Subject: Trainer quadcopters for our rental fleet

Hello,

We rent out racing FPV quadcopters by the hour at outdoor practice tracks. Most customers are learners, so our aircraft hit gates, posts and the ground many times a day. We need a new small racing quadcopter with digital video, about 300 a year.

Ready to fly with our usual 30 g pack it must stay under 100 g, the limit at our sites. It must also carry our largest pack, 45 g, and then still have thrust of at least four times its weight. The packs are two-cell, 7.4 V, about 70 x 18 x 13 mm for the usual one, with XT30 plugs. Training flights average about 30 W, and we want 5 minutes from a 550 mAh pack.

Please keep 138 mm between diagonally opposite motors, which our flight settings and practice gates are based on. We stock 2.5 inch three-blade propellers for a 1.5 mm shaft. Without its pack the aircraft has to fit a case pocket 180 mm square and 70 mm deep.

Our video boards are 30 mm square with M2 holes on a 25.5 mm square, and the flight electronics should use the same pattern. The camera is 14 mm wide, with an M2 thread in each side. Its angle must adjust from level to 40 degrees up. Some customers bring older goggles, so there must be a place to bolt on an analogue transmitter with a 16 mm square hole pattern.

We fly in dry weather, in dust and cut grass. A 2 m fall on turf should cost no more than propellers. Track staff must be able to change a propeller by hand, and a motor or a broken arm with one small hex key. The aircraft should be easy to spot in grass.

Regards,
Fleet manager

**Design reasoning**

**What the brief comes down to**

The weight budget is 58 g without a pack. That gives 88 g with the 30 g pack and 103 g, or 1.01 N, with the 45 g pack. I design for three cases:

- Full throttle with the large pack: at least 4 N of thrust in all.
- Training: 30 W on average.
- A crash on one motor. I take 30 times the flying weight, about 30 N at the end of one arm.

**Where the rotors, boards and pack go**

1. **A true X.** The motors stand 69 mm from the centre and 97.6 mm apart along each side. The 63.5 mm propellers leave 34 mm between neighbouring discs. The camera with its mounts is 25.7 mm wide and looks out through the front gap. Over the discs the aircraft is 161 mm square.

2. **Boards turned 45 degrees.** Set square to the aircraft, the 25.5 mm pattern would put its screws 18 mm out on the arm centre lines, on top of the arms' root bolts at 17.5 mm. Turned, the screws fall between the arms, and each board edge faces a motor.

3. **Two boards only.** One board carries the processor, sensors, receiver and four speed controllers; the bought video board sits above it. Separate controllers on a third board would add about 8 mm. The stack screws end 2.5 mm below the cover, so that board would not fit.

4. **Pack underneath.** On top it would cover the 16 mm pattern for the analogue transmitter. Below, it lies against a 5 mm foam pad, held by a silicone strap that is captive round two stack screws. The price is that the pack meets the ground first, and a dented pack can catch fire. It needs a hard guard on its underside and front end, held by the strap; drop tests must set its thickness.

**Thrust from two cells**

5. **1202.5 motors, 11,000 rpm/V, direct drive.** At 42,000 rpm I estimate 1.35 N per propeller and 6.3 mN m of torque.
   - Torque: 0.87 mN m/A x 7.7 A = 6.7 mN m, which leaves a little for friction. The motor's peak is 10 mN m at 12 A.
   - Voltage: 42,000 / 11,000 + 7.7 A x 0.15 ohm = 5.0 V, within a tired pack's 6.6 V.
   - An 8,000 rpm/V winding would need about 6.7 V and would fade as the pack empties.

6. **Propellers pushed on by hand.** The 1.49 mm bore grips the plain 1.5 mm shaft, so no tool is needed. The grip has to hold 1.35 N of lift and 6.3 mN m of torque. That isn't shown yet: it hangs on 0.01 mm of interference, and the bore wears with each change. Pull and twist tests must set the bore's tolerance and how often a propeller may be refitted.

**Arms that break in halves**

7. **Two arm pairs under one centre plate.** A one-piece X would mean moving all four motors for one broken arm. Four single arms would need two bolts each to stop them turning, eight in all. An L-shaped pair is located by three, six in all.

8. **3 mm woven carbon-fibre epoxy.** The worst section is at the root bolt hole, when the motor is struck from above: 30 N x 51.5 mm / ((6.4 - 2.2) x 3² / 6 mm³) = 245 MPa. Such plate bears some 500 MPa in bending. At 2 mm the stress would be 550 MPa. The sum leaves out the hole's notch, which can nearly double the stress at its edge; if drilled samples break too early, the root must be wider. Each pair is cut with one arm along the warp and the other along the weft, so both have fibres running lengthwise.

9. **Threads in the centre plate.** Press nuts let the arms come off from below with the boards in place. The two middle nuts lie under the flight board, so their flanges are 0.5 mm high and their M2x5 screws end flush. The four root nuts are 1.5 mm high and take M2x6.

**Top deck, camera and antennas**

10. **Three aluminium standoffs, 17 mm long,** carry a 1 mm red glass-epoxy cover and a 1 mm carbon bridge. The cover has the 16 mm pattern and is easy to see in grass. The bridge ties the two front standoffs to the rear one and leaves the pattern's four holes open.

11. **Camera between two nylon cheeks.** Two M2 screws clamp it at any angle, and studs on the cheeks stop it at 0 and 40 degrees. Soft polyurethane would cushion the camera better. PA12 holds a reamed bore and a firm angle, but passes more shock on.

12. **One holder for both antennas,** on the rear standoff. The receiver dipole passes about 4 mm below the rear blades. The video antenna stands above the discs, with its top at 60 mm.

**Processes for 300 a year**

- **Plates:** routed from sheet, with no tooling. The parts list books them under the stock grade "phenolic laminate". The sheet to order is carbon-fibre epoxy woven 0/90, and glass-epoxy for the cover; phenolic itself is too weak for the arms.
- **Standoffs:** bright 6061 bar, sawn, faced, drilled, tapped and anodised.
- **Cheeks and antenna holder:** sintered PA12, with slit sleeves reamed to push on by hand.
- **Battery pad:** cut from self-adhesive foam.
- **Flight board:** an eight-layer FR4 board with placed parts.
- **Bought:** motors, propellers, video board, camera, antennas, strap, plugs and fasteners.

**Wires that survive a moving board**

- The flight board floats on silicone grommets, so the wires to it run in bends that can give.
- Motor wires lie on top of the arms under one wrap of cloth tape and end in keyed plugs at the board's edges.
- The 220 uF capacitor is taped to the tail and joined by two slack wires.
- The video harness bows 5 mm past the board edge, so its plug can be drawn with the video board in place.

**Order of assembly**

1. Press the nuts into the centre plate and bolt on the arm pairs.
2. Fit stack screws, standoffs, strap and battery pad, then the motors.
3. Solder the flight board's sockets and leads on the bench. Lower it in, plug in the motors and tape their wires.
4. Push on the antenna holder with its dipole, and plug the dipole in.
5. Add the spacers and video board, then the camera in its cheeks.
6. Plug in the camera and video antenna. Fit cover and bridge, seat the antenna and draw its cable tie.
7. Test, then push on the propellers.

**At the track**

- *Motor:* pull its plug, unwind the tape, undo four screws.
- *Arm pair:* move both motors, peel off the battery pad and undo three screws.
- All screws take the same 1.3 mm hex key.
- Opening the cover costs a cable tie, because the video antenna stands over the rear screw.

**Check against the brief**

| Target | Verdict |
|---|---|
| Under 100 g with 30 g pack | To be tested: 88 g by the budget; about 93 g at my heavier estimate of 63 g, which leaves out the wires and the flight board's components; these, the guard, the fuse and the lead's tie share the 7 g left. I reckon 3 g for the wires and 2 g for a plastic guard 1 mm thick, so it may miss; any excess must come off the frame |
| Four times its weight with 45 g pack | To be tested: 4 x 1.35 / 1.01 = 5.3 by the budget, or 4.8 at 70 g without a pack, the most that the 100 g limit allows. Four times takes about 6 A in each winding, so it lasts only as long as the motor plugs can bear |
| 5 minutes at 30 W | Met by calculation: 0.55 Ah x 7.4 V x 80% / 30 W = 6.5 min |
| 138 mm diagonal, stocked propellers | Diagonal met: 2 x 69 = 138 mm. The propellers' size and shaft suit, but the brief gives no pitch; my thrust sums take 1.2 inches, so please tell us yours |
| 180 x 180 x 70 mm pocket | Met: 161 x 161 x 60 mm |
| XT30; 25.5 and 16 mm patterns; 14 mm camera | Met, but an analogue transmitter needs spacers more than 1 mm high and at most 3.6 mm across to clear the carbon bridge |
| Camera 0 to 40 degrees | Met, with a stop at each end |
| 2 m fall on turf | Missed while the pack lies bare: its guard's length has to be worked out from the size of the 45 g pack, which the brief doesn't give, and its thickness from drop tests. The arms are to be tested too; their figure rests on my assumed 30 N. So is the video antenna, which lands first upside down; if it breaks, its stalk must be shorter or its holder softer |
| Propeller by hand, motor and arm with one key | Propeller to be tested: it must pull off by hand, yet hold in flight. Motor and arm met with the 1.3 mm key, but both jobs also need fresh tape and thread lock, an arm a re-stuck or new pad, and a spare motor its plug already crimped on |
| Dry weather, dust, cut grass | To be tested: boards and motors are open, and the boards need a protective coating, which has yet to be specified |
| Easy to spot | Met the right way up: red cover, cheeks and motor bells. Upside down it would show mostly black, so the strap and arm tape are bright orange; whether that is enough is to be tested |

**Weak spots in the wiring**

- The motor plugs are rated at 2.5 A lasting. Hovering takes 1.7 A in a winding, but hard flying takes 6 A and more, so the plugs need inspection. An overheated plug can burn, so the firmware limits the time above 2.5 A per winding and 15 A from the pack; heating tests must set both times. Long hard runs lose thrust. If the times prove too short for training, larger plugs must replace these.
- Full throttle draws an estimated 22 A through a plug rated at 15 A lasting and 30 A peak, so it is for seconds only.
- The battery lead has no strain relief; a hard pull reaches its solder joints, and a torn live end can short on the carbon. A tie must hold the lead to the tail, with a tough sleeve between its insulation and the carbon edge. Only about 3 mm of the tail is free for it, between the stack and the capacitor, and there both wires still stand above the plate; their new run has to be worked out.
- There is no fuse. The processor trims the throttle at 24 A. It cannot stop a short: the plus lead needs a fuse at the XT30, with a rating worked out to pass 24 A bursts.

**Before learners fly it**

The model that follows lacks the pack's guard, the lead's tie and sleeve, the fuse, and the flight board's components, whose layout and cooling have to be worked out. These, the propellers' grip and the heating tests for the plugs, all hold up its release.

design.py (build123d, millimetres) builds the pieces and their assembly, and ends with product, the parts list, where each made piece names the folder of its shop programs. Its other words: bodies: what moves as one, the first standing still; joins: how the copies of a body hold; joints: a tree, each at 0 in the pose drawn; holds_by: the pair that keeps a setting, or hand, or load; stops: copies that meet at the end of a range; cables: drawn only; order: each copy with the way it comes from, and how far; show: about six seconds of the product at work; in_place: wound, tied or threaded where it sits; yearly: how many are made in a year; spec: the ratings, loads, sizes and flows of such a product; drives: what moves each axis; tools: tool points with their payload; balances: it walks, flies, swims or balances. Part 1 of 2:

FILE: design.py
"""Racing FPV quadcopter: 138 mm carbon X frame, 1202.5 motors, 2.5 inch propellers, digital video. The nose points to -X."""

import math

from build123d import *


# Fasteners
M2, M2_PITCH, M2_CLEAR = 2, 0.4, 2.2
HEAD_D, HEAD_H, HEAD_KEY = 3.5, 1.3, 1.3  # M2 button head
SCREW_L, ROOT_BOLT_L, STACK_SCREW_L = 5, 6, 16
NUT_AF, NUT_H = 4, 1.6  # ISO 4032 M2
PRESS_NUT_D, PRESS_NUT_H, PRESS_NUT_SHANK_D, PRESS_NUT_SHANK_L, PRESS_NUT_HOLE = 4, 1.5, 3.05, 1.3, 3
LOW_NUT_H = 0.5  # the two nuts under the flight board are low, and their screws end flush: in a crash the board sinks on its grommets clear of them

# Frame
PAD_L, PAD_W, PAD_T, PAD_R, PAD_HOLE_D = 30, 18, 5, 4, 4  # battery pad
ARM_T, ARM_W, ARM_REACH = 3, 5, 69
ROOT_W, ROOT_REACH, ROOT_TAPER, ROOT_BOLT_R = 6.4, 19.5, 4.5, 17.5
ARM_PAIR_TURN = 225  # on its sheet an arm pair lies along X and Y, with the fibres; so far it is turned in the aircraft
CROTCH_R, SEAM_GAP, INNER_BOLT_Y = 6, 0.2, 3.6  # the two arm pairs meet on the centre line
MOTOR_PAD_D, MOTOR_PAD_FLARE, MOTOR_PCD, CLIP_RELIEF_D = 14, 30, 9, 4.2  # 9 mm motor pattern, 4 x M2
PLATE_T, COVER_T, BRIDGE_T = 1.5, 1, 1
STANDOFF_D, STANDOFF_L, STANDOFF_THREAD, STANDOFF_DRILLED, LEAD_IN = 3.5, 17, 4.5, 6, 0.3
NOSE_X, NOSE_Y, TAIL_X = -31.5, 10, 33.5
PEG_X, PEG_D, PEG_L = 41, 1.9, 1.3  # a peg in the tail keeps the antenna holder from turning
EAR_R, BRIDGE_NOTCH_X, COVER_NOTCH_X = 2.7, -25.3, -26.8
BRIDGE_WAIST, BRIDGE_TAIL_W, BRIDGE_TAIL_R = (-3.3, 4.6), 6.6, 2.5
SPARE_X, SPARE_PITCH, SPARE_BOSS_R = -2.6, 16, 2.1  # 16 mm pattern of analogue video transmitters
# Half outlines, as corners (x, y, radius)
PLATE_EDGE = [(-38, 7, 6), (-33.5, 13.6, 3.5), (-22, 9.6, 14), (-16.4, 11.4, 2), (-14.6, 15.8, 3), (-5.5, 15.8, 4), (-2.4, 20.8, 2.8),
              (2.4, 20.8, 2.8), (5.5, 15.8, 4), (15.6, 15.8, 3.2), (15.6, 7.5, 4), (22, 4, 8), (40.5, 4.6, 2)]
PLATE_TIP = (45.2, 0, 1.5)
NOSE_WINDOW = [(-33, -5, 2), (-22.5, -5, 2), (-22.5, 5, 2), (-33, 5, 2)]
SIDE_WINDOW = [(6.5, 0, 1.5), (13.5, -6, 1.5), (13.5, 6, 1.5)]
COVER_EDGE = [(-26.5, 11.5, 12), (-6, 10, 60), (8, 8.1, 40), (27, 3.1, 20)]

ARM_Z = PAD_T
PLATE_Z = ARM_Z + ARM_T
DECK_Z = PLATE_Z + PLATE_T
COVER_Z = DECK_Z + STANDOFF_L
BRIDGE_Z = COVER_Z + COVER_T
TOP_Z = BRIDGE_Z + BRIDGE_T

# Bought motor 1202.5, 9 slots and 12 poles; heights from the arm's top face, the leads leave toward +X
SHAFT_D, SHAFT_BELOW, SHAFT_CHAMFER, GROOVE_D, GROOVE_W, GROOVE_Z = 1.5, 1.1, 0.2, 1.2, 0.4, -0.6  # the shaft slips in its bearings, with 0.1 of end play
BEARING_D, BEARING_W, BEARING_RACE_D, BEARING_SHIELD_D = 4, 2, 2.2, 2.4  # 681X ZZ
FLANGE_T, LOBE_W, LOBE_FILLET = 2, 3.8, 1.2
TUBE_TOP, TUBE_BORE, STATOR_SEAT_D = 6.2, 3.2, 6.2
STATOR_D, STATOR_H, STATOR_Z, STATOR_BORE, SLOTS = 12, 2.5, 3.5, 5.5, 9  # the coils stand 0.9 above the tips of the motor screws
YOKE_D, TOOTH_W, SHOE_T, SLOT_MOUTH = 6.8, 1.1, 0.5, 0.9
COIL_T, COIL_FROM, COIL_TO, STAR_RING_W = 0.6, 3.5, 5.3, 0.5
AIR_GAP, MAGNET_H, MAGNET_ARC, POLES, COMB_W, COMB_L = 0.2, 3, 26, 12, 0.4, 1  # a comb on the bell spaces the magnets
BELL_D, RING_BORE, RING_Z, RING_TOP = 15.5, 14.3, 2.6, 7.3
SPIGOT_L, BELL_RIM_H, BELL_TOP, BELL_FLAT_D = 1, 0.3, 8.3, 10  # the ring is pressed and bonded on its spigot
BELL_RECESS_D, BELL_RECESS_Z, BELL_BOSS_D = 13.2, 6.9, 2.2
WINDOWS, WINDOW_R, WINDOW_W, WINDOW_ARC, WINDOW_BEVEL, VENT_R, VENT_D = 6, 5.4, 2, 22, 0.4, 6.1, 0.8
WASHER_D, WASHER_T, CLIP_D, CLIP_T = 2.3, 0.2, 2.9, 0.3  # DIN 6799 1.2
SLEEVE_FROM, SLEEVE_L, SLEEVE_T = 6.6, 5.5, 0.3

# Bought propeller 2.5 x 1.2 x 3, T-mount: it is pushed on the plain 1.5 mm shaft, and has two spare M2 holes 5 mm apart
PROP_D, PROP_PITCH, BLADES, HUB_D, HUB_H, HUB_EDGE, HUB_DRAFT = 63.5, 30.5, 3, 9.7, 5, 0.4, 0.5
PROP_BORE, PROP_LEAD_IN, T_MOUNT, T_HOLE_D = 1.49, 0.3, 5, 2.1
HUB_CORE_D, HUB_CORE_Y, HUB_CORE_DEPTH = 2.6, 2.75, 4
ROOT_ANGLE, CAMBER, TRAILING_EDGE, TIP_LEAD_R, TIP_TRAIL_R = 28, 0.025, 0.2, 2.6, 1
# radius, leading edge, trailing edge, height of the chord on the blade's axis, thickness
BLADE_ROWS = [(3.5, 2.1, -1.7, 2.6, 1.3), (7, 3.2, -2.7, 2.5, 1), (11, 4, -3.4, 2.5, 0.8), (16, 4, -3.4, 2.6, 0.65),
              (21, 3.6, -3.1, 2.7, 0.55), (26.5, 3, -2.7, 2.8, 0.48), (32, 2.3, -2.2, 2.9, 0.4)]
AEROFOIL = [(0.02, 0.4), (0.1, 0.78), (0.3, 1), (0.65, 0.76)]  # share of the chord, share of the thickness
SHAFT_TOP = BELL_TOP + HUB_H

# Stack: 25.5 mm pattern, turned 45 degrees. In board coordinates -X and -Y are the two left edges
STACK_PITCH, STACK_TURN, BOARD_W, BOARD_R, BOARD_T = 25.5, 45, 30, 2.25, 1
GROMMET_D, GROMMET_WAIST, GROMMET_BELOW, GROMMET_ABOVE = 4.4, 2.8, 1.4, 2  # as the top nuts squeeze it, by a tenth
SPACER_D, SPACER_L = 3.8, 5
FLIGHT_Z = DECK_Z + NUT_H + GROMMET_BELOW
SPACER_Z = FLIGHT_Z + BOARD_T + GROMMET_ABOVE
VIDEO_Z = SPACER_Z + SPACER_L
SOCKET_W, SOCKET_H, SOCKET_L, SOCKET_WALL, SOCKET_OFFSET, SOCKET_SINK = 5.5, 3.2, 4.2, 0.5, 6.6, 1.6  # 1.25 mm pitch, 3 poles
PIN_PITCH, PIN_W, PIN_L, PLUG_PROUD, PLUG_DEPTH, PLUG_GRIP = 1.25, 0.35, 2, 0.7, 3.2, 0.04
TAB_W, TAB_T, TAB_PITCH = 0.6, 0.3, 4.5  # the socket straddles the board's edge: pins above, two solder tabs below
KEY_W, KEY_H, KEY_PLAY = 0.8, 0.25, 0.05  # a rib under the plug lets it in one way only
LATCH_WINDOW, LATCH_AT = 1.1, 2.2
BATTERY_PADS = {"plus": (8.4, -12.9), "minus": (4, -12.9)}  # plated holes; the leads enter from opposite faces
CAP_PADS = {"plus": (8.2, -9.9), "minus": (9.9, -8.2)}
CAP_HOLE_D, BATTERY_HOLE_D = 0.8, 1.8
HARNESS_PADS = [(-8.4 + 1.5 * k, 13.9) for k in range(4)]  # 5 V, ground, transmit, receive
HARNESS_BOW = 5  # the harness bows out past the boards' edge under the cover, so that its plug can be drawn and put in
AERIAL_SOCKET, VIDEO_AERIAL_SOCKET = (13.2, -9), (8.4, -12.4)  # on top of the flight board and of the video board
COAX_BASE_W, COAX_BASE_H, COAX_BARREL_D, COAX_SOCKET_H, COAX_PLUG_H, COAX_TAIL_L, COAX_TAIL_W = 2, 0.3, 1.5, 0.9, 1.4, 3, 1.1  # MHF4 snap connector
CAP_D, CAP_L, CAP_X, CAP_LEAD_D, CAP_LEAD_PITCH = 6.3, 7, 23.2, 0.5, 2.5
CAP_LEG_OUT, CAP_LEG_L, CAP_LEG_RISE, CAP_LEG_SPLAY, CAP_SLEEVE_D = 1, 3, 60, 40, 1.3  # short legs, each with a sleeved joint to a silicone wire
CAP_TAPE_L, CAP_TAPE_W, CAP_TAPE_T, CAP_SINK = 6, 5, 1.5, 0.5  # foam tape beds it on the tail
CAP_Z = DECK_Z + CAP_TAPE_T - CAP_SINK + CAP_D / 2
SHIELD_W, SHIELD_L, SHIELD_H, SHIELD_AT, SHIELD_WALL, SHIELD_STEP, SHIELD_SINK = 16, 15, 1.5, (-5.2, -2.8), 0.2, 2.8, 0.3
# x, y, length, width, height (negative: underneath)
VIDEO_CHIPS = [(7.5, 3.5, 7, 7, 1), (7.5, -6, 5, 6, 0.9), (-3, 9, 4, 4, 0.9), (12.6, 5, 1.6, 3, 0.8), (7.5, 12.4, 2.5, 2, 1.1),
               (-5, -12.4, 3, 2, 0.8), (5, -12.4, 2.5, 2, 0.8), (1, 0, 13, 13, -1.4)]
VIDEO_CAPS = [(2, 9.2, 90), (3.8, 9.2, 90), (1, 12.6, 0), (12.6, 0.5, 90), (12.6, -3, 90), (0, -12.4, 0), (-8.2, -12.4, 90)]
VIDEO_CAP_SIZE, VIDEO_RESISTOR_SIZE = (2, 1.2, 0.9), (1, 0.5, 0.4)
# Rows of small parts along the edges: first x, y, turn, count
VIDEO_RESISTOR_ROWS, VIDEO_RESISTOR_PITCH = [(-2.7, -11.5, 0, 2), (-2.7, -13.3, 0, 2), (1.9, -12.4, 0, 2), (5.6, 9.2, 0, 4), (3.2, 12.6, 0, 3), (-3.6, 12.8, 0, 4),
                                             (12.8, 7.5, 90, 3), (12.8, -6.9, 90, 3)], 1
CAMERA_SOCKET, CAMERA_SOCKET_SIZE, CAMERA_PLUG_WALL, CAMERA_PLUG_H, CAMERA_PLUG_KEY = (-9.6, 7.4), (6.5, 1.6, 0.8), 0.5, 1.5, 0.5  # on top, under the cover
VIDEO_SOCKET_X, VIDEO_SOCKET_SIZE, VIDEO_PLUG_SIZE = -5.6, (8, 4.2, 2.9), (7, 4, 1.9)  # 1.0 mm pitch, 6 poles

# Camera, 14 mm class; lengths from its pivot, the lens toward -X
PIVOT_X, PIVOT_Z, TILT_RANGE = -36.3, 19.4, 40
CAMERA_W, CAMERA_H, CAMERA_BACK, CAMERA_CASE_L, CAMERA_CORNER, CAMERA_LID, CAMERA_SEAM = 14, 13.6, 5.8, 3.6, 1.5, 0.9, 0.2
HOLDER_BLOCK_W, HOLDER_BLOCK_FRONT, LUG_W, LUG_HOLE_DEPTH = 8.6, 0.6, 3.4, 3.2
LOCK_RING_D, LOCK_RING_FROM, LOCK_RING_L, LOCK_RING_RIBS, RIB_D = 9.3, 1.9, 1.6, 30, 0.5
BARREL_D, LENS_D, LENS_L, LENS_FRONT, GLASS_D, GLASS_SINK, GLASS_RISE, GLASS_LIP = 7.6, 8.7, 3.3, 8.2, 6.6, 0.9, 0.6, 0.4
MOUNT_H = STANDOFF_L - 0.4  # printed mounts end short of the cover, so that its screws clamp on metal
CHEEK_D, FIN_T, FIN_NOSE, FIN_NOSE_R, FIN_FOOT, CHEEK_BOSS_D, CHEEK_BOSS_H = 5.7, 2.2, 2.4, 4, 1.8, 4, 0.2
# Nylon doesn't stretch as polyurethane does: each sleeve is slit, and springs on to its standoff with a short land at each end
CHEEK_BORE, HOLDER_BORE, GRIP_LAND, GRIP_RELIEF_D, GRIP_SLIT_W, CHEEK_SLIT_ANGLE = 3.46, 3.48, 2, 3.7, 0.8, -40
STOP_D, STOP_L, LEVEL_STOP_AT, TILT_STOP_AT = 2.4, 1.3, 3.4, -3.1  # studs that the camera's case meets at both ends of its tilt

# Antennas and their holder
STALK_X, STALK_D, STALK_Z, ANTENNA_TOP, ANTENNA_D, ANTENNA_H, ANTENNA_EDGE = 38, 3.5, 20.5, 60, 14, 14.2, 3
ANTENNA_NECK_D, ANTENNA_NECK_H = 5.5, 1.2
DIPOLE_X, DIPOLE_Z, DIPOLE_L, DIPOLE_D = 37.1, 13.3, 54, 1.5
HOLDER_EDGE = [(0.5, 3.6, 1.5), (6, 4.9, 2)]
HOLDER_TIP = (10.8, 0, 1.5)
HOLDER_GRIP, COAX_SLOT_W = 0.05, 1.1  # the coaxial cable is laid in through a cross slit, which the tie draws shut on the stalk
CROSS_TUBE_D, CROSS_TUBE_L, CROSS_TUBE_NOSE_D, CROSS_TUBE_NOSE_L, DIPOLE_SEAT_D = 3.8, 13.6, 3.4, 1.5, 1.8
WINDOW_FROM, WINDOW_TO, WINDOW_Z, LEDGE_T = 2.7, 7, 15.6, 1.6  # the stalk stands on a ledge over the cables' window
TIE_Z, TIE_W, TIE_T, TIE_HEAD = 21.8, 2.5, 0.6, 3

# Strap, tape and leads
STRAP_W, STRAP_T, TONGUE_Y, BUTTON_Y, STRAP_DROP_Y, STRAP_FOOT_Y, STRAP_BEND_R = 12, 1.3, -44, 28.8, 22, 23.5, 1.2
STRAP_SLOT_W, STRAP_SLOT_Y, STRAP_SLOT_R, STRAP_SPREAD_W = 3.5, -33, 0.8, 4.8
STRAP_RIBS, RIB_W, RIB_H = [(-37.8, 6), (-40.7, 4)], 1, 0.5
BUTTON_D, BUTTON_T, BUTTON_STEM_D, BUTTON_STEM_H = 9, 1.5, 4, 1.7
WIRE_D, WIRE_PITCH, TAPE_FROM, TAPE_W, TAPE_T = 0.8, 0.9, 25.5, 19, 0.25
XT30_AT, XT30_W, XT30_H, XT30_L, XT30_WALL, XT30_DEPTH, XT30_KEY = (47, -25.5), 10.2, 5.2, 10.5, 0.6, 6.5, 1.4
XT30_GRIP_FROM, XT30_GRIP_TO, XT30_GRIP_DEPTH, XT30_PANEL_W, XT30_PIN_SLIT = 1.2, 3.4, 0.25, 6.4, 0.3
XT30_PITCH, XT30_PIN_D, XT30_CUP_L, LEAD_D, SHRINK_D, SHRINK_L = 5, 2, 3, 2.3, 3, 8

UP = (Align.CENTER, Align.CENTER, Align.MIN)
DOWN = (Align.CENTER, Align.CENTER, Align.MAX)


def polar(radius, angle):
    return radius * math.cos(math.radians(angle)), radius * math.sin(math.radians(angle))


ARMS = {"front left": 225, "front right": 135, "rear right": 45, "rear left": 315}
BLADE_ANGLES = {"front left": 40, "front right": 73, "rear right": 109, "rear left": 6}
ANTICLOCKWISE = ("front left", "rear right")
OUTER_BOLTS = [polar(ROOT_BOLT_R, a) for a in ARMS.values()]
INNER_BOLTS = [(0, -INNER_BOLT_Y), (0, INNER_BOLT_Y)]
ROOT_BOLTS = OUTER_BOLTS + INNER_BOLTS
STACK_POSTS = [polar(STACK_PITCH / math.sqrt(2), a) for a in (0, 90, 180, 270)]
STANDOFFS = [(NOSE_X, -NOSE_Y), (NOSE_X, NOSE_Y), (TAIL_X, 0)]
SPARE_HOLES = [(SPARE_X + a * SPARE_PITCH / 2, b * SPARE_PITCH / 2) for a in (-1, 1) for b in (-1, 1)]
MOTOR_HOLES = [polar(MOTOR_PCD / 2, a) for a in (45, 135, 225, 315)]
# Socket of each motor: direction of its board edge, and its place along that edge. The leads of one side cross
SOCKETS = {"front left": (270, -SOCKET_OFFSET), "front right": (0, SOCKET_OFFSET), "rear right": (90, -SOCKET_OFFSET), "rear left": (180, SOCKET_OFFSET)}


def rounded_outline(corners):
    """A face inside corners (x, y, radius)."""
    with BuildSketch() as outline:
        with BuildLine():
            FilletPolyline([c[:2] for c in corners], radius=[c[2] for c in corners], close=True)
        make_face()
    face = outline.sketch.face()
    return face if face.normal_at().Z > 0 else -face


def both_sides(half, tip):
    return [*half, tip, *[(x, -y, r) for x, y, r in reversed(half)]]


def notch_circle(apex_x):
    """Centre and radius of the camera notch, which touches both ears."""
    reach = apex_x - NOSE_X
    radius = (reach**2 + NOSE_Y**2 - EAR_R**2) / (2 * (reach + EAR_R))
    return (apex_x - radius, 0), radius


def nose_lines(apex_x, leave_angle):
    """The notch and one ear, from the centre line to where the side edge begins."""
    centre, radius = notch_circle(apex_x)
    ear = Vector(NOSE_X, NOSE_Y)
    touch = ear + (Vector(centre) - ear).normalized() * EAR_R
    leave = ear + Vector(polar(EAR_R, leave_angle))
    with BuildLine() as lines:
        RadiusArc((apex_x, 0), touch, -radius)
        ThreePointArc(touch, ear - Vector(EAR_R, 0), leave)
    return lines.line, leave


# ---------------------------------------------------------------- frame

def make_arm_pair():
    """The two arms of one side. Carbon plate woven 0/90: one arm lies along the warp (X), the other along the weft (Y)."""
    angles = (ARMS["front left"], ARMS["rear left"])
    with BuildSketch() as arm:
        with BuildLine():
            Polyline((-ROOT_W, 0), (-ROOT_W, ROOT_W / 2), (ROOT_REACH, ROOT_W / 2), (ROOT_REACH + ROOT_TAPER, ARM_W / 2), (ARM_REACH, ARM_W / 2), (ARM_REACH, 0))
            mirror(about=Plane.XZ)
        make_face()
        with Locations((ARM_REACH, 0)):
            Circle(MOTOR_PAD_D / 2)
        fillet([v for v in arm.vertices() if v.X > ARM_REACH / 2 and abs(abs(v.Y) - ARM_W / 2) < 0.01], MOTOR_PAD_FLARE)
        fillet([v for v in arm.vertices() if 0 < v.X < ARM_REACH / 2], 2 * ROOT_W)
    with BuildSketch() as plan:
        for angle in angles:
            add(arm.sketch, rotation=angle)
        with Locations((0, -SEAM_GAP / 2)):
            Rectangle(ARM_REACH, ARM_REACH, align=(Align.CENTER, Align.MIN), mode=Mode.SUBTRACT)
        fillet([v for v in plan.vertices() if abs(v.X) < 0.01 and v.Y < -SEAM_GAP], CROTCH_R)
        with Locations([p for p in ROOT_BOLTS if p[1] < 0]):
            Circle(M2_CLEAR / 2, mode=Mode.SUBTRACT)
        for angle in angles:
            with Locations(Location(polar(ARM_REACH, angle), angle)):
                Circle(CLIP_RELIEF_D / 2, mode=Mode.SUBTRACT)
                with Locations(MOTOR_HOLES):
                    Circle(M2_CLEAR / 2, mode=Mode.SUBTRACT)
    with BuildPart() as pair:
        with BuildSketch():
            add(plan.sketch, rotation=-ARM_PAIR_TURN)
        extrude(amount=ARM_T)
    return pair.part


def make_centre_plate():
    """Carbon plate on top of the arms, with nose and tail."""
    with BuildPart() as plate:
        with BuildSketch():
            add(rounded_outline(both_sides(PLATE_EDGE, PLATE_TIP)))
            add(rounded_outline(NOSE_WINDOW), mode=Mode.SUBTRACT)
            for angle in (0, 180):
                add(rounded_outline(SIDE_WINDOW), rotation=angle, mode=Mode.SUBTRACT)
            with Locations(*STACK_POSTS, *STANDOFFS, (PEG_X, 0)):
                Circle(M2_CLEAR / 2, mode=Mode.SUBTRACT)
            with Locations(ROOT_BOLTS):
                Circle(PRESS_NUT_HOLE / 2, mode=Mode.SUBTRACT)
        extrude(amount=PLATE_T)
    return plate.part


def make_cover():
    """Red glass-epoxy sheet under the bridge."""
    nose, leave = nose_lines(COVER_NOTCH_X, 73)
    with BuildPart() as cover:
        with BuildSketch() as plan:
            with BuildLine():
                add(nose)
                FilletPolyline(leave, *[c[:2] for c in COVER_EDGE], (TAIL_X, EAR_R - 0.1), radius=[c[2] for c in COVER_EDGE])
                RadiusArc((TAIL_X, EAR_R - 0.1), (TAIL_X + EAR_R - 0.1, 0), EAR_R - 0.1)
                mirror(about=Plane.XZ)
            make_face()
            with Locations(SPARE_HOLES[2:]):
                Circle(SPARE_BOSS_R)
            fillet([v for v in plan.vertices() if abs((Vector(v.X, abs(v.Y)) - Vector(SPARE_HOLES[3])).length - SPARE_BOSS_R) < 0.01 and abs(v.Y) > SPARE_PITCH / 2 + 0.01], 1.2)
            with Locations(STANDOFFS + SPARE_HOLES):
                Circle(M2_CLEAR / 2, mode=Mode.SUBTRACT)
        extrude(amount=COVER_T, dir=(0, 0, 1))
    return cover.part


def make_bridge():
    nose, leave = nose_lines(BRIDGE_NOTCH_X, 66)
    end = TAIL_X + EAR_R - 0.1
    with BuildPart() as bridge:
        with BuildSketch() as plan:
            with BuildLine():
                add(nose)
                ThreePointArc(leave, BRIDGE_WAIST, (end, BRIDGE_TAIL_W / 2 + 0.3))
                Line((end, BRIDGE_TAIL_W / 2 + 0.3), (end, 0))
                mirror(about=Plane.XZ)
            make_face()
            fillet([v for v in plan.vertices() if v.X > TAIL_X and abs(v.Y) > 1], BRIDGE_TAIL_R)
            with Locations(STANDOFFS):
                Circle(M2_CLEAR / 2, mode=Mode.SUBTRACT)
        extrude(amount=BRIDGE_T, dir=(0, 0, 1))
    return bridge.part


def make_standoff():
    with BuildPart() as standoff:
        Cylinder(STANDOFF_D / 2, STANDOFF_L, align=UP)
        chamfer(standoff.edges().filter_by(GeomType.CIRCLE), LEAD_IN)
        for end in (Plane.XY.offset(STANDOFF_L), -Plane.XY):
            with Locations(end):
                Cylinder(M2 / 2, STANDOFF_THREAD, align=DOWN, mode=Mode.SUBTRACT)
                Cylinder((M2 - M2_PITCH) / 2, STANDOFF_DRILLED, align=DOWN, mode=Mode.SUBTRACT)
    return standoff.part


def make_battery_pad():
    with BuildPart() as pad:
        with BuildSketch():
            RectangleRounded(PAD_L, PAD_W, PAD_R)
            SlotCenterToCenter(2 * INNER_BOLT_Y, PAD_HOLE_D, rotation=90, mode=Mode.SUBTRACT)
        extrude(amount=PAD_T)
    return pad.part


def sleeve_bore(diameter, slit_angle):
    """What is cut from a mount for its standoff: two lands with lead-ins, the relief between them, and the slit."""
    land, relief = diameter / 2, GRIP_RELIEF_D / 2
    lower = [(0, 0), (land + LEAD_IN, 0), (land, LEAD_IN), (land, GRIP_LAND), (relief, GRIP_LAND + LEAD_IN)]
    with BuildPart() as bore:
        with BuildSketch(Plane.XZ):
            Polygon(*lower, *[(r, MOUNT_H - z) for r, z in reversed(lower)], align=None)
        revolve(axis=Axis.Z)
        Box(CHEEK_D, GRIP_SLIT_W, MOUNT_H, rotation=(0, 0, slit_angle), align=(Align.MIN, Align.CENTER, Align.MIN))
    return bore.part


def make_right_cheek():
    """A slit sleeve on the standoff with a fin for the camera screw."""
    bore = sleeve_bore(CHEEK_BORE, CHEEK_SLIT_ANGLE)
    pivot = (PIVOT_X - NOSE_X, PIVOT_Z - DECK_Z)
    face = CAMERA_W / 2 - NOSE_Y
    ahead = CAMERA_BACK - CAMERA_CASE_L - STOP_D / 2
    stops = [Vector(pivot) + Vector(ahead, LEVEL_STOP_AT), Vector(pivot) + Vector(ahead, TILT_STOP_AT).rotate(Axis.Z, -TILT_RANGE)]
    fin = rounded_outline([(0, 0, 0.1), (0, MOUNT_H, 0.1), (-FIN_FOOT, MOUNT_H, 0.1), (pivot[0] - FIN_NOSE, pivot[1] + 2.2, FIN_NOSE_R),
                           (pivot[0] - FIN_NOSE, pivot[1] - 3.8, FIN_NOSE_R), (-FIN_FOOT, 0, 0.1)])
    with BuildPart() as cheek:
        with BuildSketch(Plane.XZ.offset(-face - CHEEK_BOSS_H)):
            add(fin)
        extrude(amount=-FIN_T)
        with BuildSketch(Plane.XZ.offset(-face - CHEEK_BOSS_H)):
            with Locations(stops):
                Circle(STOP_D / 2)
            add(fin, mode=Mode.INTERSECT)
        extrude(amount=STOP_L)
        Cylinder(CHEEK_D / 2, MOUNT_H, align=UP)
        with BuildSketch(Plane.XZ.offset(-face)):
            with Locations(pivot):
                Circle(CHEEK_BOSS_D / 2)
        extrude(amount=-CHEEK_BOSS_H)
        add(bore, mode=Mode.SUBTRACT)
        with Locations(Plane.XZ.offset(-face)), Locations(pivot):
            Hole(M2_CLEAR / 2)
    return cheek.part


def make_left_cheek():
    with BuildPart() as cheek:
        add(make_right_cheek())
        mirror(about=Plane.XZ, mode=Mode.REPLACE)
    return cheek.part


def holder_outline():
    """Plan of the antenna holder, about the rear standoff."""
    front = [(-CHEEK_D / 2 - 0.1, 1.8, 2.4), *HOLDER_EDGE]
    return rounded_outline(both_sides(front, HOLDER_TIP))


def make_antenna_holder():
    """The dipole slides in from the right with its cable in a slot; the video antenna comes from above and stops on the ledge."""
    dipole, bore = (DIPOLE_X - TAIL_X, DIPOLE_Z - DECK_Z), sleeve_bore(HOLDER_BORE, 180)
    with BuildPart() as holder:
        extrude(holder_outline(), amount=MOUNT_H)
        for side in (1, -1):
            with Locations(Plane((dipole[0], 0, dipole[1]), z_dir=(0, side, 0))):
                Cylinder(CROSS_TUBE_D / 2, CROSS_TUBE_L / 2 - CROSS_TUBE_NOSE_L, align=UP)
                with Locations((0, 0, CROSS_TUBE_L / 2)):
                    Cone(CROSS_TUBE_D / 2, CROSS_TUBE_NOSE_D / 2, CROSS_TUBE_NOSE_L, align=DOWN)
        with Locations((PEG_X - TAIL_X, 0)):
            Cylinder(PEG_D / 2, PEG_L, align=DOWN)
        chamfer(holder.edges().sort_by(Axis.Z)[0], LEAD_IN)
        with BuildSketch(Plane.XZ):
            with Locations((WINDOW_FROM, WINDOW_Z - DECK_Z)):
                RectangleRounded(WINDOW_TO - WINDOW_FROM, STALK_Z - LEDGE_T - WINDOW_Z, 0.8, align=Align.MIN)
            with Locations((STALK_X - TAIL_X, WINDOW_Z - DECK_Z + 1)):
                Rectangle(COAX_SLOT_W, MOUNT_H, align=(Align.CENTER, Align.MIN))
            with Locations(dipole):
                Circle(DIPOLE_SEAT_D / 2)
        extrude(amount=CROSS_TUBE_L, both=True, mode=Mode.SUBTRACT)
        with BuildSketch(Plane.XZ.offset(COAX_SLOT_W / 2)):
            with Locations(dipole):
                Rectangle(COAX_SLOT_W, WINDOW_Z - DIPOLE_Z + 1, align=(Align.CENTER, Align.MIN))
        extrude(amount=-CROSS_TUBE_L, mode=Mode.SUBTRACT)
        add(bore, mode=Mode.SUBTRACT)
        with Locations((STALK_X - TAIL_X, 0, MOUNT_H)):
            CounterSinkHole((STALK_D - HOLDER_GRIP) / 2, STALK_D / 2 + LEAD_IN, DECK_Z + MOUNT_H - STALK_Z, 90)
    return holder.part


# ---------------------------------------------------------------- motor

def base_outline():
    with BuildSketch() as cross:
        for angle in (45, 135):
            SlotCenterToCenter(MOTOR_PCD, LOBE_W, rotation=angle)
        fillet([v for v in cross.vertices() if Vector(v).length < MOTOR_PCD / 2], LOBE_FILLET)
    return cross.sketch


def make_motor_base():
    with BuildPart() as base:
        extrude(base_outline(), amount=FLANGE_T)
        Cylinder(STATOR_SEAT_D / 2, STATOR_Z, align=UP)
        Cylinder(STATOR_BORE / 2, TUBE_TOP, align=UP)
        Hole(TUBE_BORE / 2)
        for end in (Plane.XY.offset(TUBE_TOP), -Plane.XY):
            with Locations(end):
                Cylinder(BEARING_D / 2, BEARING_W, align=DOWN, mode=Mode.SUBTRACT)
        with Locations(MOTOR_HOLES):
            Hole(M2 / 2)
    return base.part


def make_stator_core():
    with BuildPart() as core:
        with BuildSketch():
            Circle(STATOR_D / 2)
            Circle(STATOR_D / 2 - SHOE_T, mode=Mode.SUBTRACT)
            with PolarLocations(STATOR_D / 2, SLOTS, 180 / SLOTS):
                Rectangle(4 * SHOE_T, SLOT_MOUTH, mode=Mode.SUBTRACT)
            with PolarLocations(0, SLOTS):
                Rectangle(STATOR_D / 2 - SHOE_T / 2, TOOTH_W, align=(Align.MIN, Align.CENTER))
            Circle(YOKE_D / 2)
            Circle(STATOR_BORE / 2, mode=Mode.SUBTRACT)
        extrude(amount=STATOR_H)
    return core.part


def make_winding():
    """Nine coils, and the ring of wire that joins every third one and the star point."""
    with BuildPart() as winding:
        for k in range(SLOTS):
            with BuildSketch(Rot(0, 0, k * 360 / SLOTS) * Plane.YZ.offset(COIL_FROM).location):
                with Locations((0, STATOR_H / 2)):
                    RectangleRounded(TOOTH_W + 2 * COIL_T, STATOR_H + 2 * COIL_T, COIL_T)
                    Rectangle(TOOTH_W, STATOR_H, mode=Mode.SUBTRACT)
            extrude(amount=COIL_TO - COIL_FROM)
        with BuildSketch(Plane.XY.offset(-COIL_T + 0.1)):
            Circle(YOKE_D / 2 + STAR_RING_W)
            Circle(YOKE_D / 2, mode=Mode.SUBTRACT)
        extrude(amount=COIL_T - 0.2)
    return winding.part


def ring(outer, inner, height):
    with BuildPart() as part:
        Cylinder(outer / 2, height, align=UP)
        Hole(inner / 2)
    return part.part


def make_bearing_outer():
    return ring(BEARING_D, BEARING_SHIELD_D, BEARING_W)


def make_bearing_inner():
    return ring(BEARING_RACE_D, SHAFT_D, BEARING_W)


def make_bell():
    under, middle = RING_TOP - SPIGOT_L, 180 / WINDOWS
    window_line = Edge.make_circle(WINDOW_R, start_angle=middle - WINDOW_ARC / 2, end_angle=middle + WINDOW_ARC / 2)
    with BuildPart() as window:
        for z, width in ((TUBE_TOP, WINDOW_W), (RING_TOP, WINDOW_W), (BELL_TOP, WINDOW_W + 2 * WINDOW_BEVEL)):
            with BuildSketch(Plane.XY.offset(z)):
                SlotArc(window_line, width)
        loft(ruled=True)
    with BuildPart() as bell:
        with BuildSketch(Plane.XZ):
            Polygon((SHAFT_D / 2, TUBE_TOP), (BELL_BOSS_D / 2, TUBE_TOP), (BELL_BOSS_D / 2, BELL_RECESS_Z), (BELL_RECESS_D / 2, BELL_RECESS_Z), (BELL_RECESS_D / 2, under),
                    (RING_BORE / 2, under), (RING_BORE / 2, RING_TOP), (BELL_D / 2, RING_TOP), (BELL_D / 2, RING_TOP + BELL_RIM_H),
                    (BELL_FLAT_D / 2, BELL_TOP), (SHAFT_D / 2, BELL_TOP), align=None)
        revolve(axis=Axis.Z)
        with BuildSketch(Plane.XY.offset(under)):
            with PolarLocations(RING_BORE / 2, POLES, (MAGNET_ARC + 360 / POLES) / 2):
                Rectangle(BELL_D - RING_BORE, COMB_W)
            Circle(RING_BORE / 2, mode=Mode.INTERSECT)
            Circle(BELL_RECESS_D / 2, mode=Mode.SUBTRACT)
        extrude(amount=-COMB_L)
        with PolarLocations(0, WINDOWS):
            add(window.part, mode=Mode.SUBTRACT)
        with PolarLocations(VENT_R, WINDOWS):
            Hole(VENT_D / 2)
        with GridLocations(T_MOUNT, 0, 2, 1):
            Hole(M2 / 2)
    return bell.part


def make_flux_ring():
    return ring(BELL_D, RING_BORE, RING_TOP - RING_Z)


def make_magnet():
    inner = STATOR_D / 2 + AIR_GAP
    with BuildPart() as magnet:
        with BuildSketch(Plane.XZ):
            with Locations((inner, 0)):
                Rectangle(RING_BORE / 2 - inner, MAGNET_H, align=Align.MIN)
        revolve(axis=Axis.Z, revolution_arc=MAGNET_ARC)
    return magnet.part


def make_shaft():
    with BuildPart() as shaft:
        with Locations((0, 0, -SHAFT_BELOW)):
            Cylinder(SHAFT_D / 2, SHAFT_BELOW + SHAFT_TOP, align=UP)
        chamfer(shaft.edges().filter_by(GeomType.CIRCLE), SHAFT_CHAMFER)
        with BuildSketch(Plane.XY.offset(GROOVE_Z)):
            Circle(SHAFT_D)
            Circle(GROOVE_D / 2, mode=Mode.SUBTRACT)
        extrude(amount=GROOVE_W, mode=Mode.SUBTRACT)
    return shaft.part


def make_shaft_washer():
    return ring(WASHER_D, SHAFT_D + 0.05, WASHER_T)


def make_shaft_clip():
    with BuildPart() as clip:
        with BuildSketch():
            Circle(CLIP_D / 2)
            Circle(GROOVE_D / 2, mode=Mode.SUBTRACT)
            Rectangle(CLIP_D, 0.85 * GROOVE_D, align=(Align.MIN, Align.CENTER), mode=Mode.SUBTRACT)
        extrude(amount=CLIP_T)
    return clip.part


def make_lead_sleeve():
    with BuildPart() as sleeve:
        with BuildSketch(Plane.YZ):
            SlotCenterToCenter(2 * WIRE_PITCH, WIRE_PITCH + 2 * SLEEVE_T)
            SlotCenterToCenter(2 * WIRE_PITCH, WIRE_PITCH, mode=Mode.SUBTRACT)
        extrude(amount=SLEEVE_L)
    return sleeve.part


def blade_section(row):
    """A cambered aerofoil with a round nose and a thin trailing edge, set at the pitch's angle for its radius."""
    radius, lead, trail, height, thick = row
    slope = min(PROP_PITCH / (2 * math.pi * radius), math.tan(math.radians(ROOT_ANGLE)))
    nose, chord = Vector(radius, lead, height + lead * slope), Vector(0, trail - lead, (trail - lead) * slope)
    upward = Vector(0, -slope, 1).normalized()
    point = lambda along, half: nose + chord * along + upward * (4 * CAMBER * chord.length * along * (1 - along) + half)
    back, face = ([point(along, side * share * thick / 2) for along, share in AEROFOIL] + [point(1, side * TRAILING_EDGE / 2)] for side in (1, -1))
    with BuildLine() as section:
        Spline(*reversed(back), nose, *face)
        Line(face[-1], back[-1])
    return Face(section.wire())


def make_anticlockwise_propeller():
    _, tip_lead, tip_trail, *_ = BLADE_ROWS[-1]
    with BuildPart() as blade:
        loft([blade_section(row) for row in BLADE_ROWS])
        with BuildSketch():
            Circle(PROP_D / 2)
            for edge, radius, inward in ((tip_lead + 0.4, TIP_LEAD_R, -1), (tip_trail - 0.15, TIP_TRAIL_R, 1)):
                with Locations((PROP_D / 2 - 0.1, edge)):
                    Rectangle(2 * radius, 2 * radius, mode=Mode.SUBTRACT)
                with Locations((PROP_D / 2 - 0.1 - radius, edge + inward * radius)):
                    Circle(radius)
        extrude(amount=2 * HUB_H, mode=Mode.INTERSECT)
    with BuildPart() as propeller:
        Cone(HUB_D / 2, HUB_D / 2 - HUB_H * math.tan(math.radians(HUB_DRAFT)), HUB_H, align=UP)
        fillet(propeller.edges().sort_by(Axis.Z)[-1], HUB_EDGE)
        with PolarLocations(0, BLADES):
            add(blade.part)
        Hole(PROP_BORE / 2)
        Cone(PROP_BORE / 2 + PROP_LEAD_IN, PROP_BORE / 2, PROP_LEAD_IN, align=UP, mode=Mode.SUBTRACT)
        with GridLocations(T_MOUNT, 0, 2, 1):
            Hole(T_HOLE_D / 2)
        with GridLocations(0, 2 * HUB_CORE_Y, 1, 2):
            Cone(HUB_CORE_D / 2, HUB_CORE_D / 2 - 0.1, HUB_CORE_DEPTH, align=UP, mode=Mode.SUBTRACT)
    return propeller.part


def make_clockwise_propeller():
    with BuildPart() as propeller:
        add(make_anticlockwise_propeller())
        mirror(about=Plane.XZ, mode=Mode.REPLACE)
    return propeller.part


# ---------------------------------------------------------------- stack

def make_flight_board():
    with BuildPart() as board:
        with BuildSketch():
            RectangleRounded(BOARD_W, BOARD_W, BOARD_R)
            with GridLocations(STACK_PITCH, STACK_PITCH, 2, 2):
                Circle(GROMMET_WAIST / 2, mode=Mode.SUBTRACT)
            with Locations(list(CAP_PADS.values())):
                Circle(CAP_HOLE_D / 2, mode=Mode.SUBTRACT)
            with Locations(list(BATTERY_PADS.values())):
                Circle(BATTERY_HOLE_D / 2, mode=Mode.SUBTRACT)
        extrude(amount=BOARD_T)
    return board.part


def make_grommet():
    with BuildPart() as grommet:
        Cylinder(GROMMET_D / 2, GROMMET_BELOW + BOARD_T + GROMMET_ABOVE, align=UP)
        fillet(grommet.edges().filter_by(GeomType.CIRCLE), 0.4)
        with BuildSketch(Plane.XY.offset(GROMMET_BELOW)):
            Circle(GROMMET_D)
            Circle(GROMMET_WAIST / 2, mode=Mode.SUBTRACT)
        extrude(amount=BOARD_T, mode=Mode.SUBTRACT)
        Hole(M2 / 2 + 0.02)
    return grommet.part


def make_spacer():
    return ring(SPACER_D, M2_CLEAR, SPACER_L)


def make_motor_socket():
    """Its back is at x = 0, on the board's edge; its pins lie on z = 0, the board's top, and its tabs under the board."""
    room_h = SOCKET_H - 2 * SOCKET_WALL
    with BuildPart() as socket:
        with Locations((0, 0, -SOCKET_SINK)):
            Box(SOCKET_L, SOCKET_W, SOCKET_H, align=(Align.MIN, Align.CENTER, Align.MIN))
        with Locations((SOCKET_L, 0, 0)):
            Box(PLUG_DEPTH, SOCKET_W - 2 * SOCKET_WALL, room_h, align=(Align.MAX, Align.CENTER, Align.CENTER), mode=Mode.SUBTRACT)
            Box(PLUG_DEPTH, KEY_W + 2 * KEY_PLAY, room_h / 2 + KEY_H + KEY_PLAY, align=(Align.MAX, Align.CENTER, Align.MAX), mode=Mode.SUBTRACT)
        with Locations((LATCH_AT, 0, 0)):
            Box(LATCH_WINDOW, LATCH_WINDOW, SOCKET_H, align=UP, mode=Mode.SUBTRACT)
        with GridLocations(0, PIN_PITCH, 1, 3):
            Box(PIN_L, PIN_W, PIN_W, align=(Align.MAX, Align.CENTER, Align.MIN))
        with Locations((0, 0, -BOARD_T)), GridLocations(0, TAB_PITCH, 1, 2):
            Box(PIN_L, TAB_W, TAB_T, align=(Align.MAX, Align.CENTER, Align.MAX))
    return socket.part


def make_motor_plug():
    room_h = SOCKET_H - 2 * SOCKET_WALL
    with BuildPart() as plug:
        Box(PLUG_DEPTH, SOCKET_W - 2 * SOCKET_WALL + PLUG_GRIP, room_h + PLUG_GRIP, align=(Align.MAX, Align.CENTER, Align.CENTER))
        chamfer(plug.faces().sort_by(Axis.X)[0].edges(), LEAD_IN)
        Box(PLUG_DEPTH - 2 * LEAD_IN, KEY_W, room_h / 2 + KEY_H, align=(Align.MAX, Align.CENTER, Align.MAX))
        Box(PLUG_PROUD, SOCKET_W, SOCKET_H - SOCKET_WALL, align=(Align.MIN, Align.CENTER, Align.CENTER))
        with Locations(Plane.YZ.offset(PLUG_PROUD)), GridLocations(PIN_PITCH, 0, 3, 1):
            Hole(WIRE_PITCH / 2, PLUG_PROUD)
    return plug.part


def make_antenna_socket():
    with BuildPart() as socket:
        Cylinder(COAX_BARREL_D / 2, COAX_SOCKET_H, align=UP)
        chamfer(socket.edges().sort_by(Axis.Z)[-1], 0.1)
        Box(COAX_BASE_W, COAX_BASE_W, COAX_BASE_H, align=UP)
    return socket.part


def make_antenna_plug():
    """It is pressed on from above; its cable leaves toward +X."""
    with BuildPart() as plug:
        with BuildSketch(Plane.XY.offset(COAX_BASE_H)):
            Circle(COAX_BASE_W / 2)
            Rectangle(COAX_TAIL_L, COAX_TAIL_W, align=(Align.MIN, Align.CENTER))
        extrude(amount=COAX_PLUG_H - COAX_BASE_H)
        Cylinder((COAX_BARREL_D - PLUG_GRIP) / 2, COAX_SOCKET_H, align=UP, mode=Mode.SUBTRACT)
    return plug.part


def on_board(x, y, z=0.0):
    """A point of the turned stack in the aircraft's coordinates."""
    return Vector(x, y, z).rotate(Axis.Z, STACK_TURN)


def capacitor_leg(side):
    """The knee of a leg, in the capacitor's coordinates, and the way that the leg goes on from there."""
    run, rise = polar(1, CAP_LEG_RISE)
    return Vector(-CAP_LEG_OUT, side * CAP_LEAD_PITCH / 2), Vector(*polar(run, 180 - side * CAP_LEG_SPLAY), rise)


def make_capacitor():
    """It lies along X on the tail; its legs are cut short and bent up and apart."""
    with BuildPart() as cap:
        with BuildSketch(Plane.YZ):
            Circle(CAP_D / 2)
        extrude(amount=CAP_L)
        fillet(cap.edges().filter_by(GeomType.CIRCLE), 0.5)
        for knee, way in map(capacitor_leg, (-1, 1)):
            with BuildLine() as leg:
                FilletPolyline((0, knee.Y, 0), knee, knee + way * CAP_LEG_L, radius=CAP_LEAD_D)
            with BuildSketch(Plane.YZ):
                with Locations((knee.Y, 0)):
                    Circle(CAP_LEAD_D / 2)
            sweep(path=leg.line)
    return cap.part


def make_capacitor_sleeve():
    return ring(CAP_SLEEVE_D, CAP_LEAD_D, CAP_LEG_L - CAP_LEAD_D)


def make_capacitor_tape():
    with BuildPart() as tape:
        Box(CAP_TAPE_L, CAP_TAPE_W, CAP_TAPE_T, align=UP)
        with Locations((0, 0, CAP_Z - DECK_Z)):
            Cylinder(CAP_D / 2, CAP_L, rotation=(0, 90, 0), mode=Mode.SUBTRACT)
    return tape.part


def camera_socket_outline():
    """One corner is cut off, which keys the plug."""
    with BuildSketch() as outline:
        Rectangle(*CAMERA_SOCKET_SIZE[:2])
        chamfer(outline.vertices().group_by(Axis.X)[-1].sort_by(Axis.Y)[-1], CAMERA_PLUG_KEY)
    return outline.sketch


def make_video_board():
    socket_w, socket_l, socket_h = VIDEO_SOCKET_SIZE
    aerial_socket, camera_socket = make_antenna_socket(), camera_socket_outline()
    with BuildPart() as board:
        with BuildSketch():
            RectangleRounded(BOARD_W, BOARD_W, BOARD_R)
            with GridLocations(STACK_PITCH, STACK_PITCH, 2, 2):
                Circle(M2_CLEAR / 2, mode=Mode.SUBTRACT)
        extrude(amount=BOARD_T)
        for x, y, length, width, height in VIDEO_CHIPS:
            with Locations((x, y, BOARD_T if height > 0 else height)):
                Box(length, width, abs(height), align=UP)
        with Locations((*VIDEO_AERIAL_SOCKET, BOARD_T)):
            add(aerial_socket)
        with BuildSketch(Plane.XY.offset(BOARD_T)):
            with Locations(CAMERA_SOCKET):
                add(camera_socket)
        extrude(amount=CAMERA_SOCKET_SIZE[2])
        with Locations((VIDEO_SOCKET_X, BOARD_W / 2 - 1, -socket_h / 2)):
            Box(socket_w, socket_l, socket_h, align=(Align.CENTER, Align.MAX, Align.CENTER))
            with Locations((0, PLUG_PROUD, 0)):
                Box(*VIDEO_PLUG_SIZE, align=(Align.CENTER, Align.MAX, Align.CENTER), mode=Mode.SUBTRACT)
    return board.part


def make_video_shield():
    with BuildPart() as shield:
        with BuildSketch():
            RectangleRounded(SHIELD_W, SHIELD_L, 0.8)
        extrude(amount=SHIELD_H)
        with BuildSketch():
            RectangleRounded(SHIELD_W - 2 * SHIELD_WALL, SHIELD_L - 2 * SHIELD_WALL, 0.6)
        extrude(amount=SHIELD_H - SHIELD_SINK - SHIELD_WALL, mode=Mode.SUBTRACT)
        with BuildSketch(Plane.XY.offset(SHIELD_H)):
            RectangleRounded(SHIELD_W - 2 * SHIELD_STEP, SHIELD_L - 2 * SHIELD_STEP, 0.8)
        extrude(amount=-SHIELD_SINK, mode=Mode.SUBTRACT)
    return shield.part


def make_video_capacitor():
    with BuildPart() as chip:
        Box(*VIDEO_CAP_SIZE, align=UP)
    return chip.part


def make_video_resistor():
    with BuildPart() as chip:
        Box(*VIDEO_RESISTOR_SIZE, align=UP)
    return chip.part


def make_camera_plug():
    """It is pressed on from above; the coaxial bundle leaves toward -X."""
    (length, width, height), socket = CAMERA_SOCKET_SIZE, camera_socket_outline()
    with BuildPart() as plug:
        Box(length + 2 * CAMERA_PLUG_WALL, width + 2 * CAMERA_PLUG_WALL, CAMERA_PLUG_H, align=UP)
        with BuildSketch():
            add(socket)
            offset(amount=-PLUG_GRIP / 2, kind=Kind.INTERSECTION)
        extrude(amount=height, mode=Mode.SUBTRACT)
    return plug.part


def make_video_plug():
    width, length, height = VIDEO_PLUG_SIZE
    with BuildPart() as plug:
        Box(width + PLUG_GRIP, length, height + PLUG_GRIP, align=(Align.CENTER, Align.MAX, Align.CENTER))
        chamfer(plug.faces().sort_by(Axis.Y)[0].edges(), 0.3)
    return plug.part


# ---------------------------------------------------------------- camera and antennas

def make_camera():
    case_front, glass = CAMERA_BACK - CAMERA_CASE_L, make_lens()
    with BuildPart() as camera:
        with BuildSketch(Plane.YZ.offset(case_front)):
            RectangleRounded(CAMERA_W, CAMERA_H, CAMERA_CORNER)
        extrude(amount=CAMERA_CASE_L)
        chamfer(camera.faces().sort_by(Axis.X)[0].edges(), 0.4)
        with BuildSketch(Plane.YZ.offset(CAMERA_BACK - CAMERA_LID)):
            Rectangle(2 * CAMERA_W, 2 * CAMERA_H)
            RectangleRounded(CAMERA_W - 2 * CAMERA_SEAM, CAMERA_H - 2 * CAMERA_SEAM, CAMERA_CORNER - CAMERA_SEAM, mode=Mode.SUBTRACT)
        extrude(amount=-CAMERA_SEAM, mode=Mode.SUBTRACT)
        with BuildSketch(Plane.YZ.offset(case_front)):
            RectangleRounded(HOLDER_BLOCK_W, HOLDER_BLOCK_W, 0.8)
        extrude(amount=-case_front - HOLDER_BLOCK_FRONT)
        with BuildSketch(Plane.XZ):
            Circle(LUG_W / 2)
            Rectangle(case_front + 1, LUG_W, align=(Align.MIN, Align.CENTER))
        extrude(amount=CAMERA_W / 2, both=True)
        with BuildSketch(Plane.YZ):
            Circle(BARREL_D / 2)
        extrude(amount=-LENS_FRONT + LENS_L)
        with BuildSketch(Plane.YZ.offset(-LOCK_RING_FROM)):
            Circle(LOCK_RING_D / 2)
            with PolarLocations(LOCK_RING_D / 2, LOCK_RING_RIBS):
                Circle(RIB_D / 2, mode=Mode.SUBTRACT)
        extrude(amount=-LOCK_RING_L)
        with BuildSketch(Plane.YZ.offset(-LENS_FRONT)):
            Circle(LENS_D / 2)
        extrude(amount=LENS_L)
        chamfer(camera.faces().sort_by(Axis.X)[0].edges(), 0.4)
        with Locations(-Plane.YZ.offset(-LENS_FRONT)):
            Hole(GLASS_D / 2 - GLASS_LIP, GLASS_SINK)
        with Locations((GLASS_SINK - LENS_FRONT, 0, 0)):
            add(glass, mode=Mode.SUBTRACT)
        for side in (Plane.XZ.offset(CAMERA_W / 2), -Plane.XZ.offset(-CAMERA_W / 2)):
            with Locations(side):
                Hole(M2 / 2, LUG_HOLE_DEPTH)
    return camera.part


def make_lens():
    with BuildPart() as lens:
        with BuildSketch():
            with BuildLine():
                Polyline((-GLASS_RISE - 0.2, 0), (0, 0), (0, GLASS_D / 2), (-0.2, GLASS_D / 2))
                TangentArc((-GLASS_RISE - 0.2, 0), (-0.2, GLASS_D / 2), tangent=(0, 1))
            make_face()
        revolve(axis=Axis.X)
    return lens.part


def make_video_antenna():
    head_z = ANTENNA_TOP - ANTENNA_H - STALK_Z
    with BuildPart() as antenna:
        with Locations((0, 0, head_z)):
            Cylinder(ANTENNA_D / 2, ANTENNA_H, align=UP)
        fillet(antenna.edges().filter_by(GeomType.CIRCLE), ANTENNA_EDGE)
        with Locations((0, 0, head_z)):
            Cone(STALK_D / 2 + 0.2, ANTENNA_NECK_D / 2, ANTENNA_NECK_H, align=DOWN)
        Cylinder(STALK_D / 2, head_z, align=UP)
        chamfer(antenna.edges().sort_by(Axis.Z)[0], 0.15)
    return antenna.part


def make_dipole():
    with BuildPart() as dipole:
        Cylinder(DIPOLE_D / 2, DIPOLE_L, rotation=(90, 0, 0))
        fillet(dipole.edges().filter_by(GeomType.CIRCLE), 0.4)
    return dipole.part

def make_cable_tie():
    plan = holder_outline()
    with BuildPart() as tie:
        with BuildSketch():
            add(plan)
            offset(amount=TIE_T)
            with Locations(Location((-1.6, -4.2), -28)):
                RectangleRounded(TIE_HEAD, TIE_HEAD, 0.4)
            add(plan, mode=Mode.SUBTRACT)
        extrude(amount=TIE_W)
    return tie.part


# ---------------------------------------------------------------- strap, tape, battery plug

def make_strap():
    """Silicone strap as it hangs open: its slot lies round the stack screws, the tongue on the left, the button on the right."""
    middle, end = STRAP_T / 2, BUTTON_Y + STRAP_W / 2
    with BuildPart() as strap:
        with BuildSketch(Plane.YZ):
            with BuildLine():
                FilletPolyline((TONGUE_Y - 1, middle), (-STRAP_FOOT_Y, middle), (-STRAP_DROP_Y, DECK_Z + middle), (STRAP_DROP_Y, DECK_Z + middle),
                               (STRAP_FOOT_Y, middle), (end + 1, middle), radius=STRAP_BEND_R)
                offset(amount=middle)
            make_face()
        extrude(amount=STRAP_W, both=True)
        with BuildSketch():
            with Locations((0, (end + TONGUE_Y) / 2)):
                SlotOverall(end - TONGUE_Y, STRAP_W, rotation=90)
            with Locations((0, (STRAP_SLOT_Y + STRAP_DROP_Y - 1) / 2)):
                RectangleRounded(STRAP_SLOT_W, STRAP_DROP_Y - 1 - STRAP_SLOT_Y, STRAP_SLOT_R, mode=Mode.SUBTRACT)
            SlotCenterToCenter(2 * STACK_POSTS[1][1] + 1.5, STRAP_SPREAD_W, rotation=90, mode=Mode.SUBTRACT)
        extrude(amount=2 * DECK_Z, mode=Mode.INTERSECT)
        with BuildSketch(Plane.XY.offset(STRAP_T)):
            for y, length in STRAP_RIBS:
                with Locations((0, y)):
                    SlotOverall(length, RIB_W)
        extrude(amount=RIB_H)
        with Locations((0, BUTTON_Y, STRAP_T)):
            Cylinder(BUTTON_STEM_D / 2, BUTTON_STEM_H, align=UP)
        with Locations((0, BUTTON_Y, STRAP_T + BUTTON_STEM_H)):
            Cylinder(BUTTON_D / 2, BUTTON_T, align=UP)
        fillet(strap.edges(Select.LAST).filter_by(GeomType.CIRCLE).sort_by(Axis.Z)[-1], 0.5)
    return strap.part


def make_tape():
    """One wrap round an arm and its three wires."""
    wires = (1.5 * WIRE_PITCH, ARM_T + WIRE_PITCH)
    with BuildPart() as tape:
        with BuildSketch(Plane.YZ):
            core = Polygon((-ARM_W / 2, 0), (ARM_W / 2, 0), (ARM_W / 2, ARM_T), wires, (-wires[0], wires[1]), (-ARM_W / 2, ARM_T), align=None)
            offset(amount=TAPE_T)
            add(core, mode=Mode.SUBTRACT)
        extrude(amount=TAPE_W)
    return tape.part


def make_battery_plug():
    """XT30 male housing; its back is at y = 0 and its mouth opens toward -Y."""
    with BuildPart() as plug:
        with BuildSketch(Plane.XZ) as section:
            Rectangle(XT30_W, XT30_H)
            chamfer(section.vertices().group_by(Axis.X)[0], XT30_KEY)
        extrude(amount=XT30_L)
        with BuildSketch(Plane.XZ.offset(XT30_L)):
            add(section.sketch_local)
            offset(amount=-XT30_WALL, kind=Kind.INTERSECTION)
        extrude(amount=-XT30_DEPTH, mode=Mode.SUBTRACT)
        with BuildSketch(Plane.XZ.offset(XT30_GRIP_FROM)):
            with GridLocations(XT30_W, 0, 2, 1):
                Rectangle(2 * XT30_GRIP_DEPTH, XT30_H)
        extrude(amount=XT30_GRIP_TO - XT30_GRIP_FROM, mode=Mode.SUBTRACT)
        with BuildSketch(Plane.XZ):
            with GridLocations(0, XT30_H, 1, 2):
                Rectangle(XT30_PANEL_W, 2 * XT30_GRIP_DEPTH)
        extrude(amount=XT30_GRIP_TO, mode=Mode.SUBTRACT)
        with Locations(Plane.XZ), GridLocations(XT30_PITCH, 0, 2, 1):
            Hole(XT30_PIN_D / 2)
    return plug.part


def make_battery_pin():
    with BuildPart() as pin:
        with BuildSketch(Plane.XZ.offset(-XT30_CUP_L)):
            Circle(XT30_PIN_D / 2)
        extrude(amount=XT30_CUP_L + XT30_L - 1)
        fillet(pin.edges().sort_by(Axis.Y)[0], 0.6)
        with Locations((0, -XT30_L, 0)):
            Box(XT30_PIN_SLIT, XT30_DEPTH - 1, XT30_H, align=(Align.CENTER, Align.MIN, Align.CENTER), mode=Mode.SUBTRACT)
    return pin.part


def make_heat_shrink():
    with BuildPart() as shrink:
        with BuildSketch(Plane.XZ):
            Circle(SHRINK_D / 2)
            Circle(XT30_PIN_D / 2, mode=Mode.SUBTRACT)
        extrude(amount=-SHRINK_L)
        with Locations(-Plane.XZ.offset(-SHRINK_L)):
            Hole(LEAD_D / 2, SHRINK_L - XT30_CUP_L)
    return shrink.part


# ---------------------------------------------------------------- fasteners

def make_screw(length):
    """M2 button head socket screw."""
    with BuildPart() as screw:
        with BuildSketch(Plane.XZ):
            with BuildLine():
                Polyline((0.95, HEAD_H), (0, HEAD_H), (0, -length), (M2 / 2 - 0.2, -length), (M2 / 2, 0.2 - length), (M2 / 2, 0), (HEAD_D / 2, 0), (HEAD_D / 2, 0.3))
                RadiusArc((HEAD_D / 2, 0.3), (0.95, HEAD_H), -1.6)
            make_face()
        revolve(axis=Axis.Z)
        with BuildSketch(Plane.XY.offset(HEAD_H)):
            RegularPolygon(HEAD_KEY / 2, 6, major_radius=False)
        extrude(amount=-0.9, mode=Mode.SUBTRACT)
    return screw.part


def make_nut():
    with BuildPart() as nut:
        with BuildSketch():
            RegularPolygon(NUT_AF / 2, 6, major_radius=False, rotation=30)
        extrude(amount=NUT_H)
        Hole(M2 / 2)
    return nut.part


def make_press_nut(height):
    with BuildPart() as nut:
        Cylinder(PRESS_NUT_D / 2, height, align=UP)
        chamfer(nut.edges().sort_by(Axis.Z)[-1], 0.25)
        Cylinder(PRESS_NUT_SHANK_D / 2, PRESS_NUT_SHANK_L, align=DOWN)
        chamfer(nut.edges().sort_by(Axis.Z)[0], 0.15)
        Hole(M2 / 2)
    return nut.part


# ---------------------------------------------------------------- places

FLIP = Rot(180, 0, 0)
ARM_AT = {name: Rot(0, 0, angle) for name, angle in ARMS.items()}
MOTOR_AT = {name: ARM_AT[name] * Location((ARM_REACH, 0, PLATE_Z), 180) for name in ARMS}
ROTOR_AT = {name: Location((*polar(ARM_REACH, angle), PLATE_Z), BLADE_ANGLES[name]) for name, angle in ARMS.items()}
FLIGHT_AT, VIDEO_AT = Location((0, 0, FLIGHT_Z), STACK_TURN), Location((0, 0, VIDEO_Z), STACK_TURN)
SOCKET_AT = {name: FLIGHT_AT * Rot(0, 0, edge) * Pos(BOARD_W / 2, along, BOARD_T) for name, (edge, along) in SOCKETS.items()}
VIDEO_PLUG_AT = VIDEO_AT * Pos(VIDEO_SOCKET_X, BOARD_W / 2 - 1 + PLUG_PROUD, -VIDEO_SOCKET_SIZE[2] / 2)
AERIAL_AT = [FLIGHT_AT * Pos(*AERIAL_SOCKET, BOARD_T), VIDEO_AT * Location((*VIDEO_AERIAL_SOCKET, BOARD_T), -90)]
CAMERA_PLUG_AT = VIDEO_AT * Pos(*CAMERA_SOCKET, BOARD_T)
CAP_SLEEVE_AT = [Pos(CAP_X, 0, CAP_Z) * Plane(knee + way * CAP_LEAD_D, z_dir=way).location for knee, way in map(capacitor_leg, (-1, 1))]
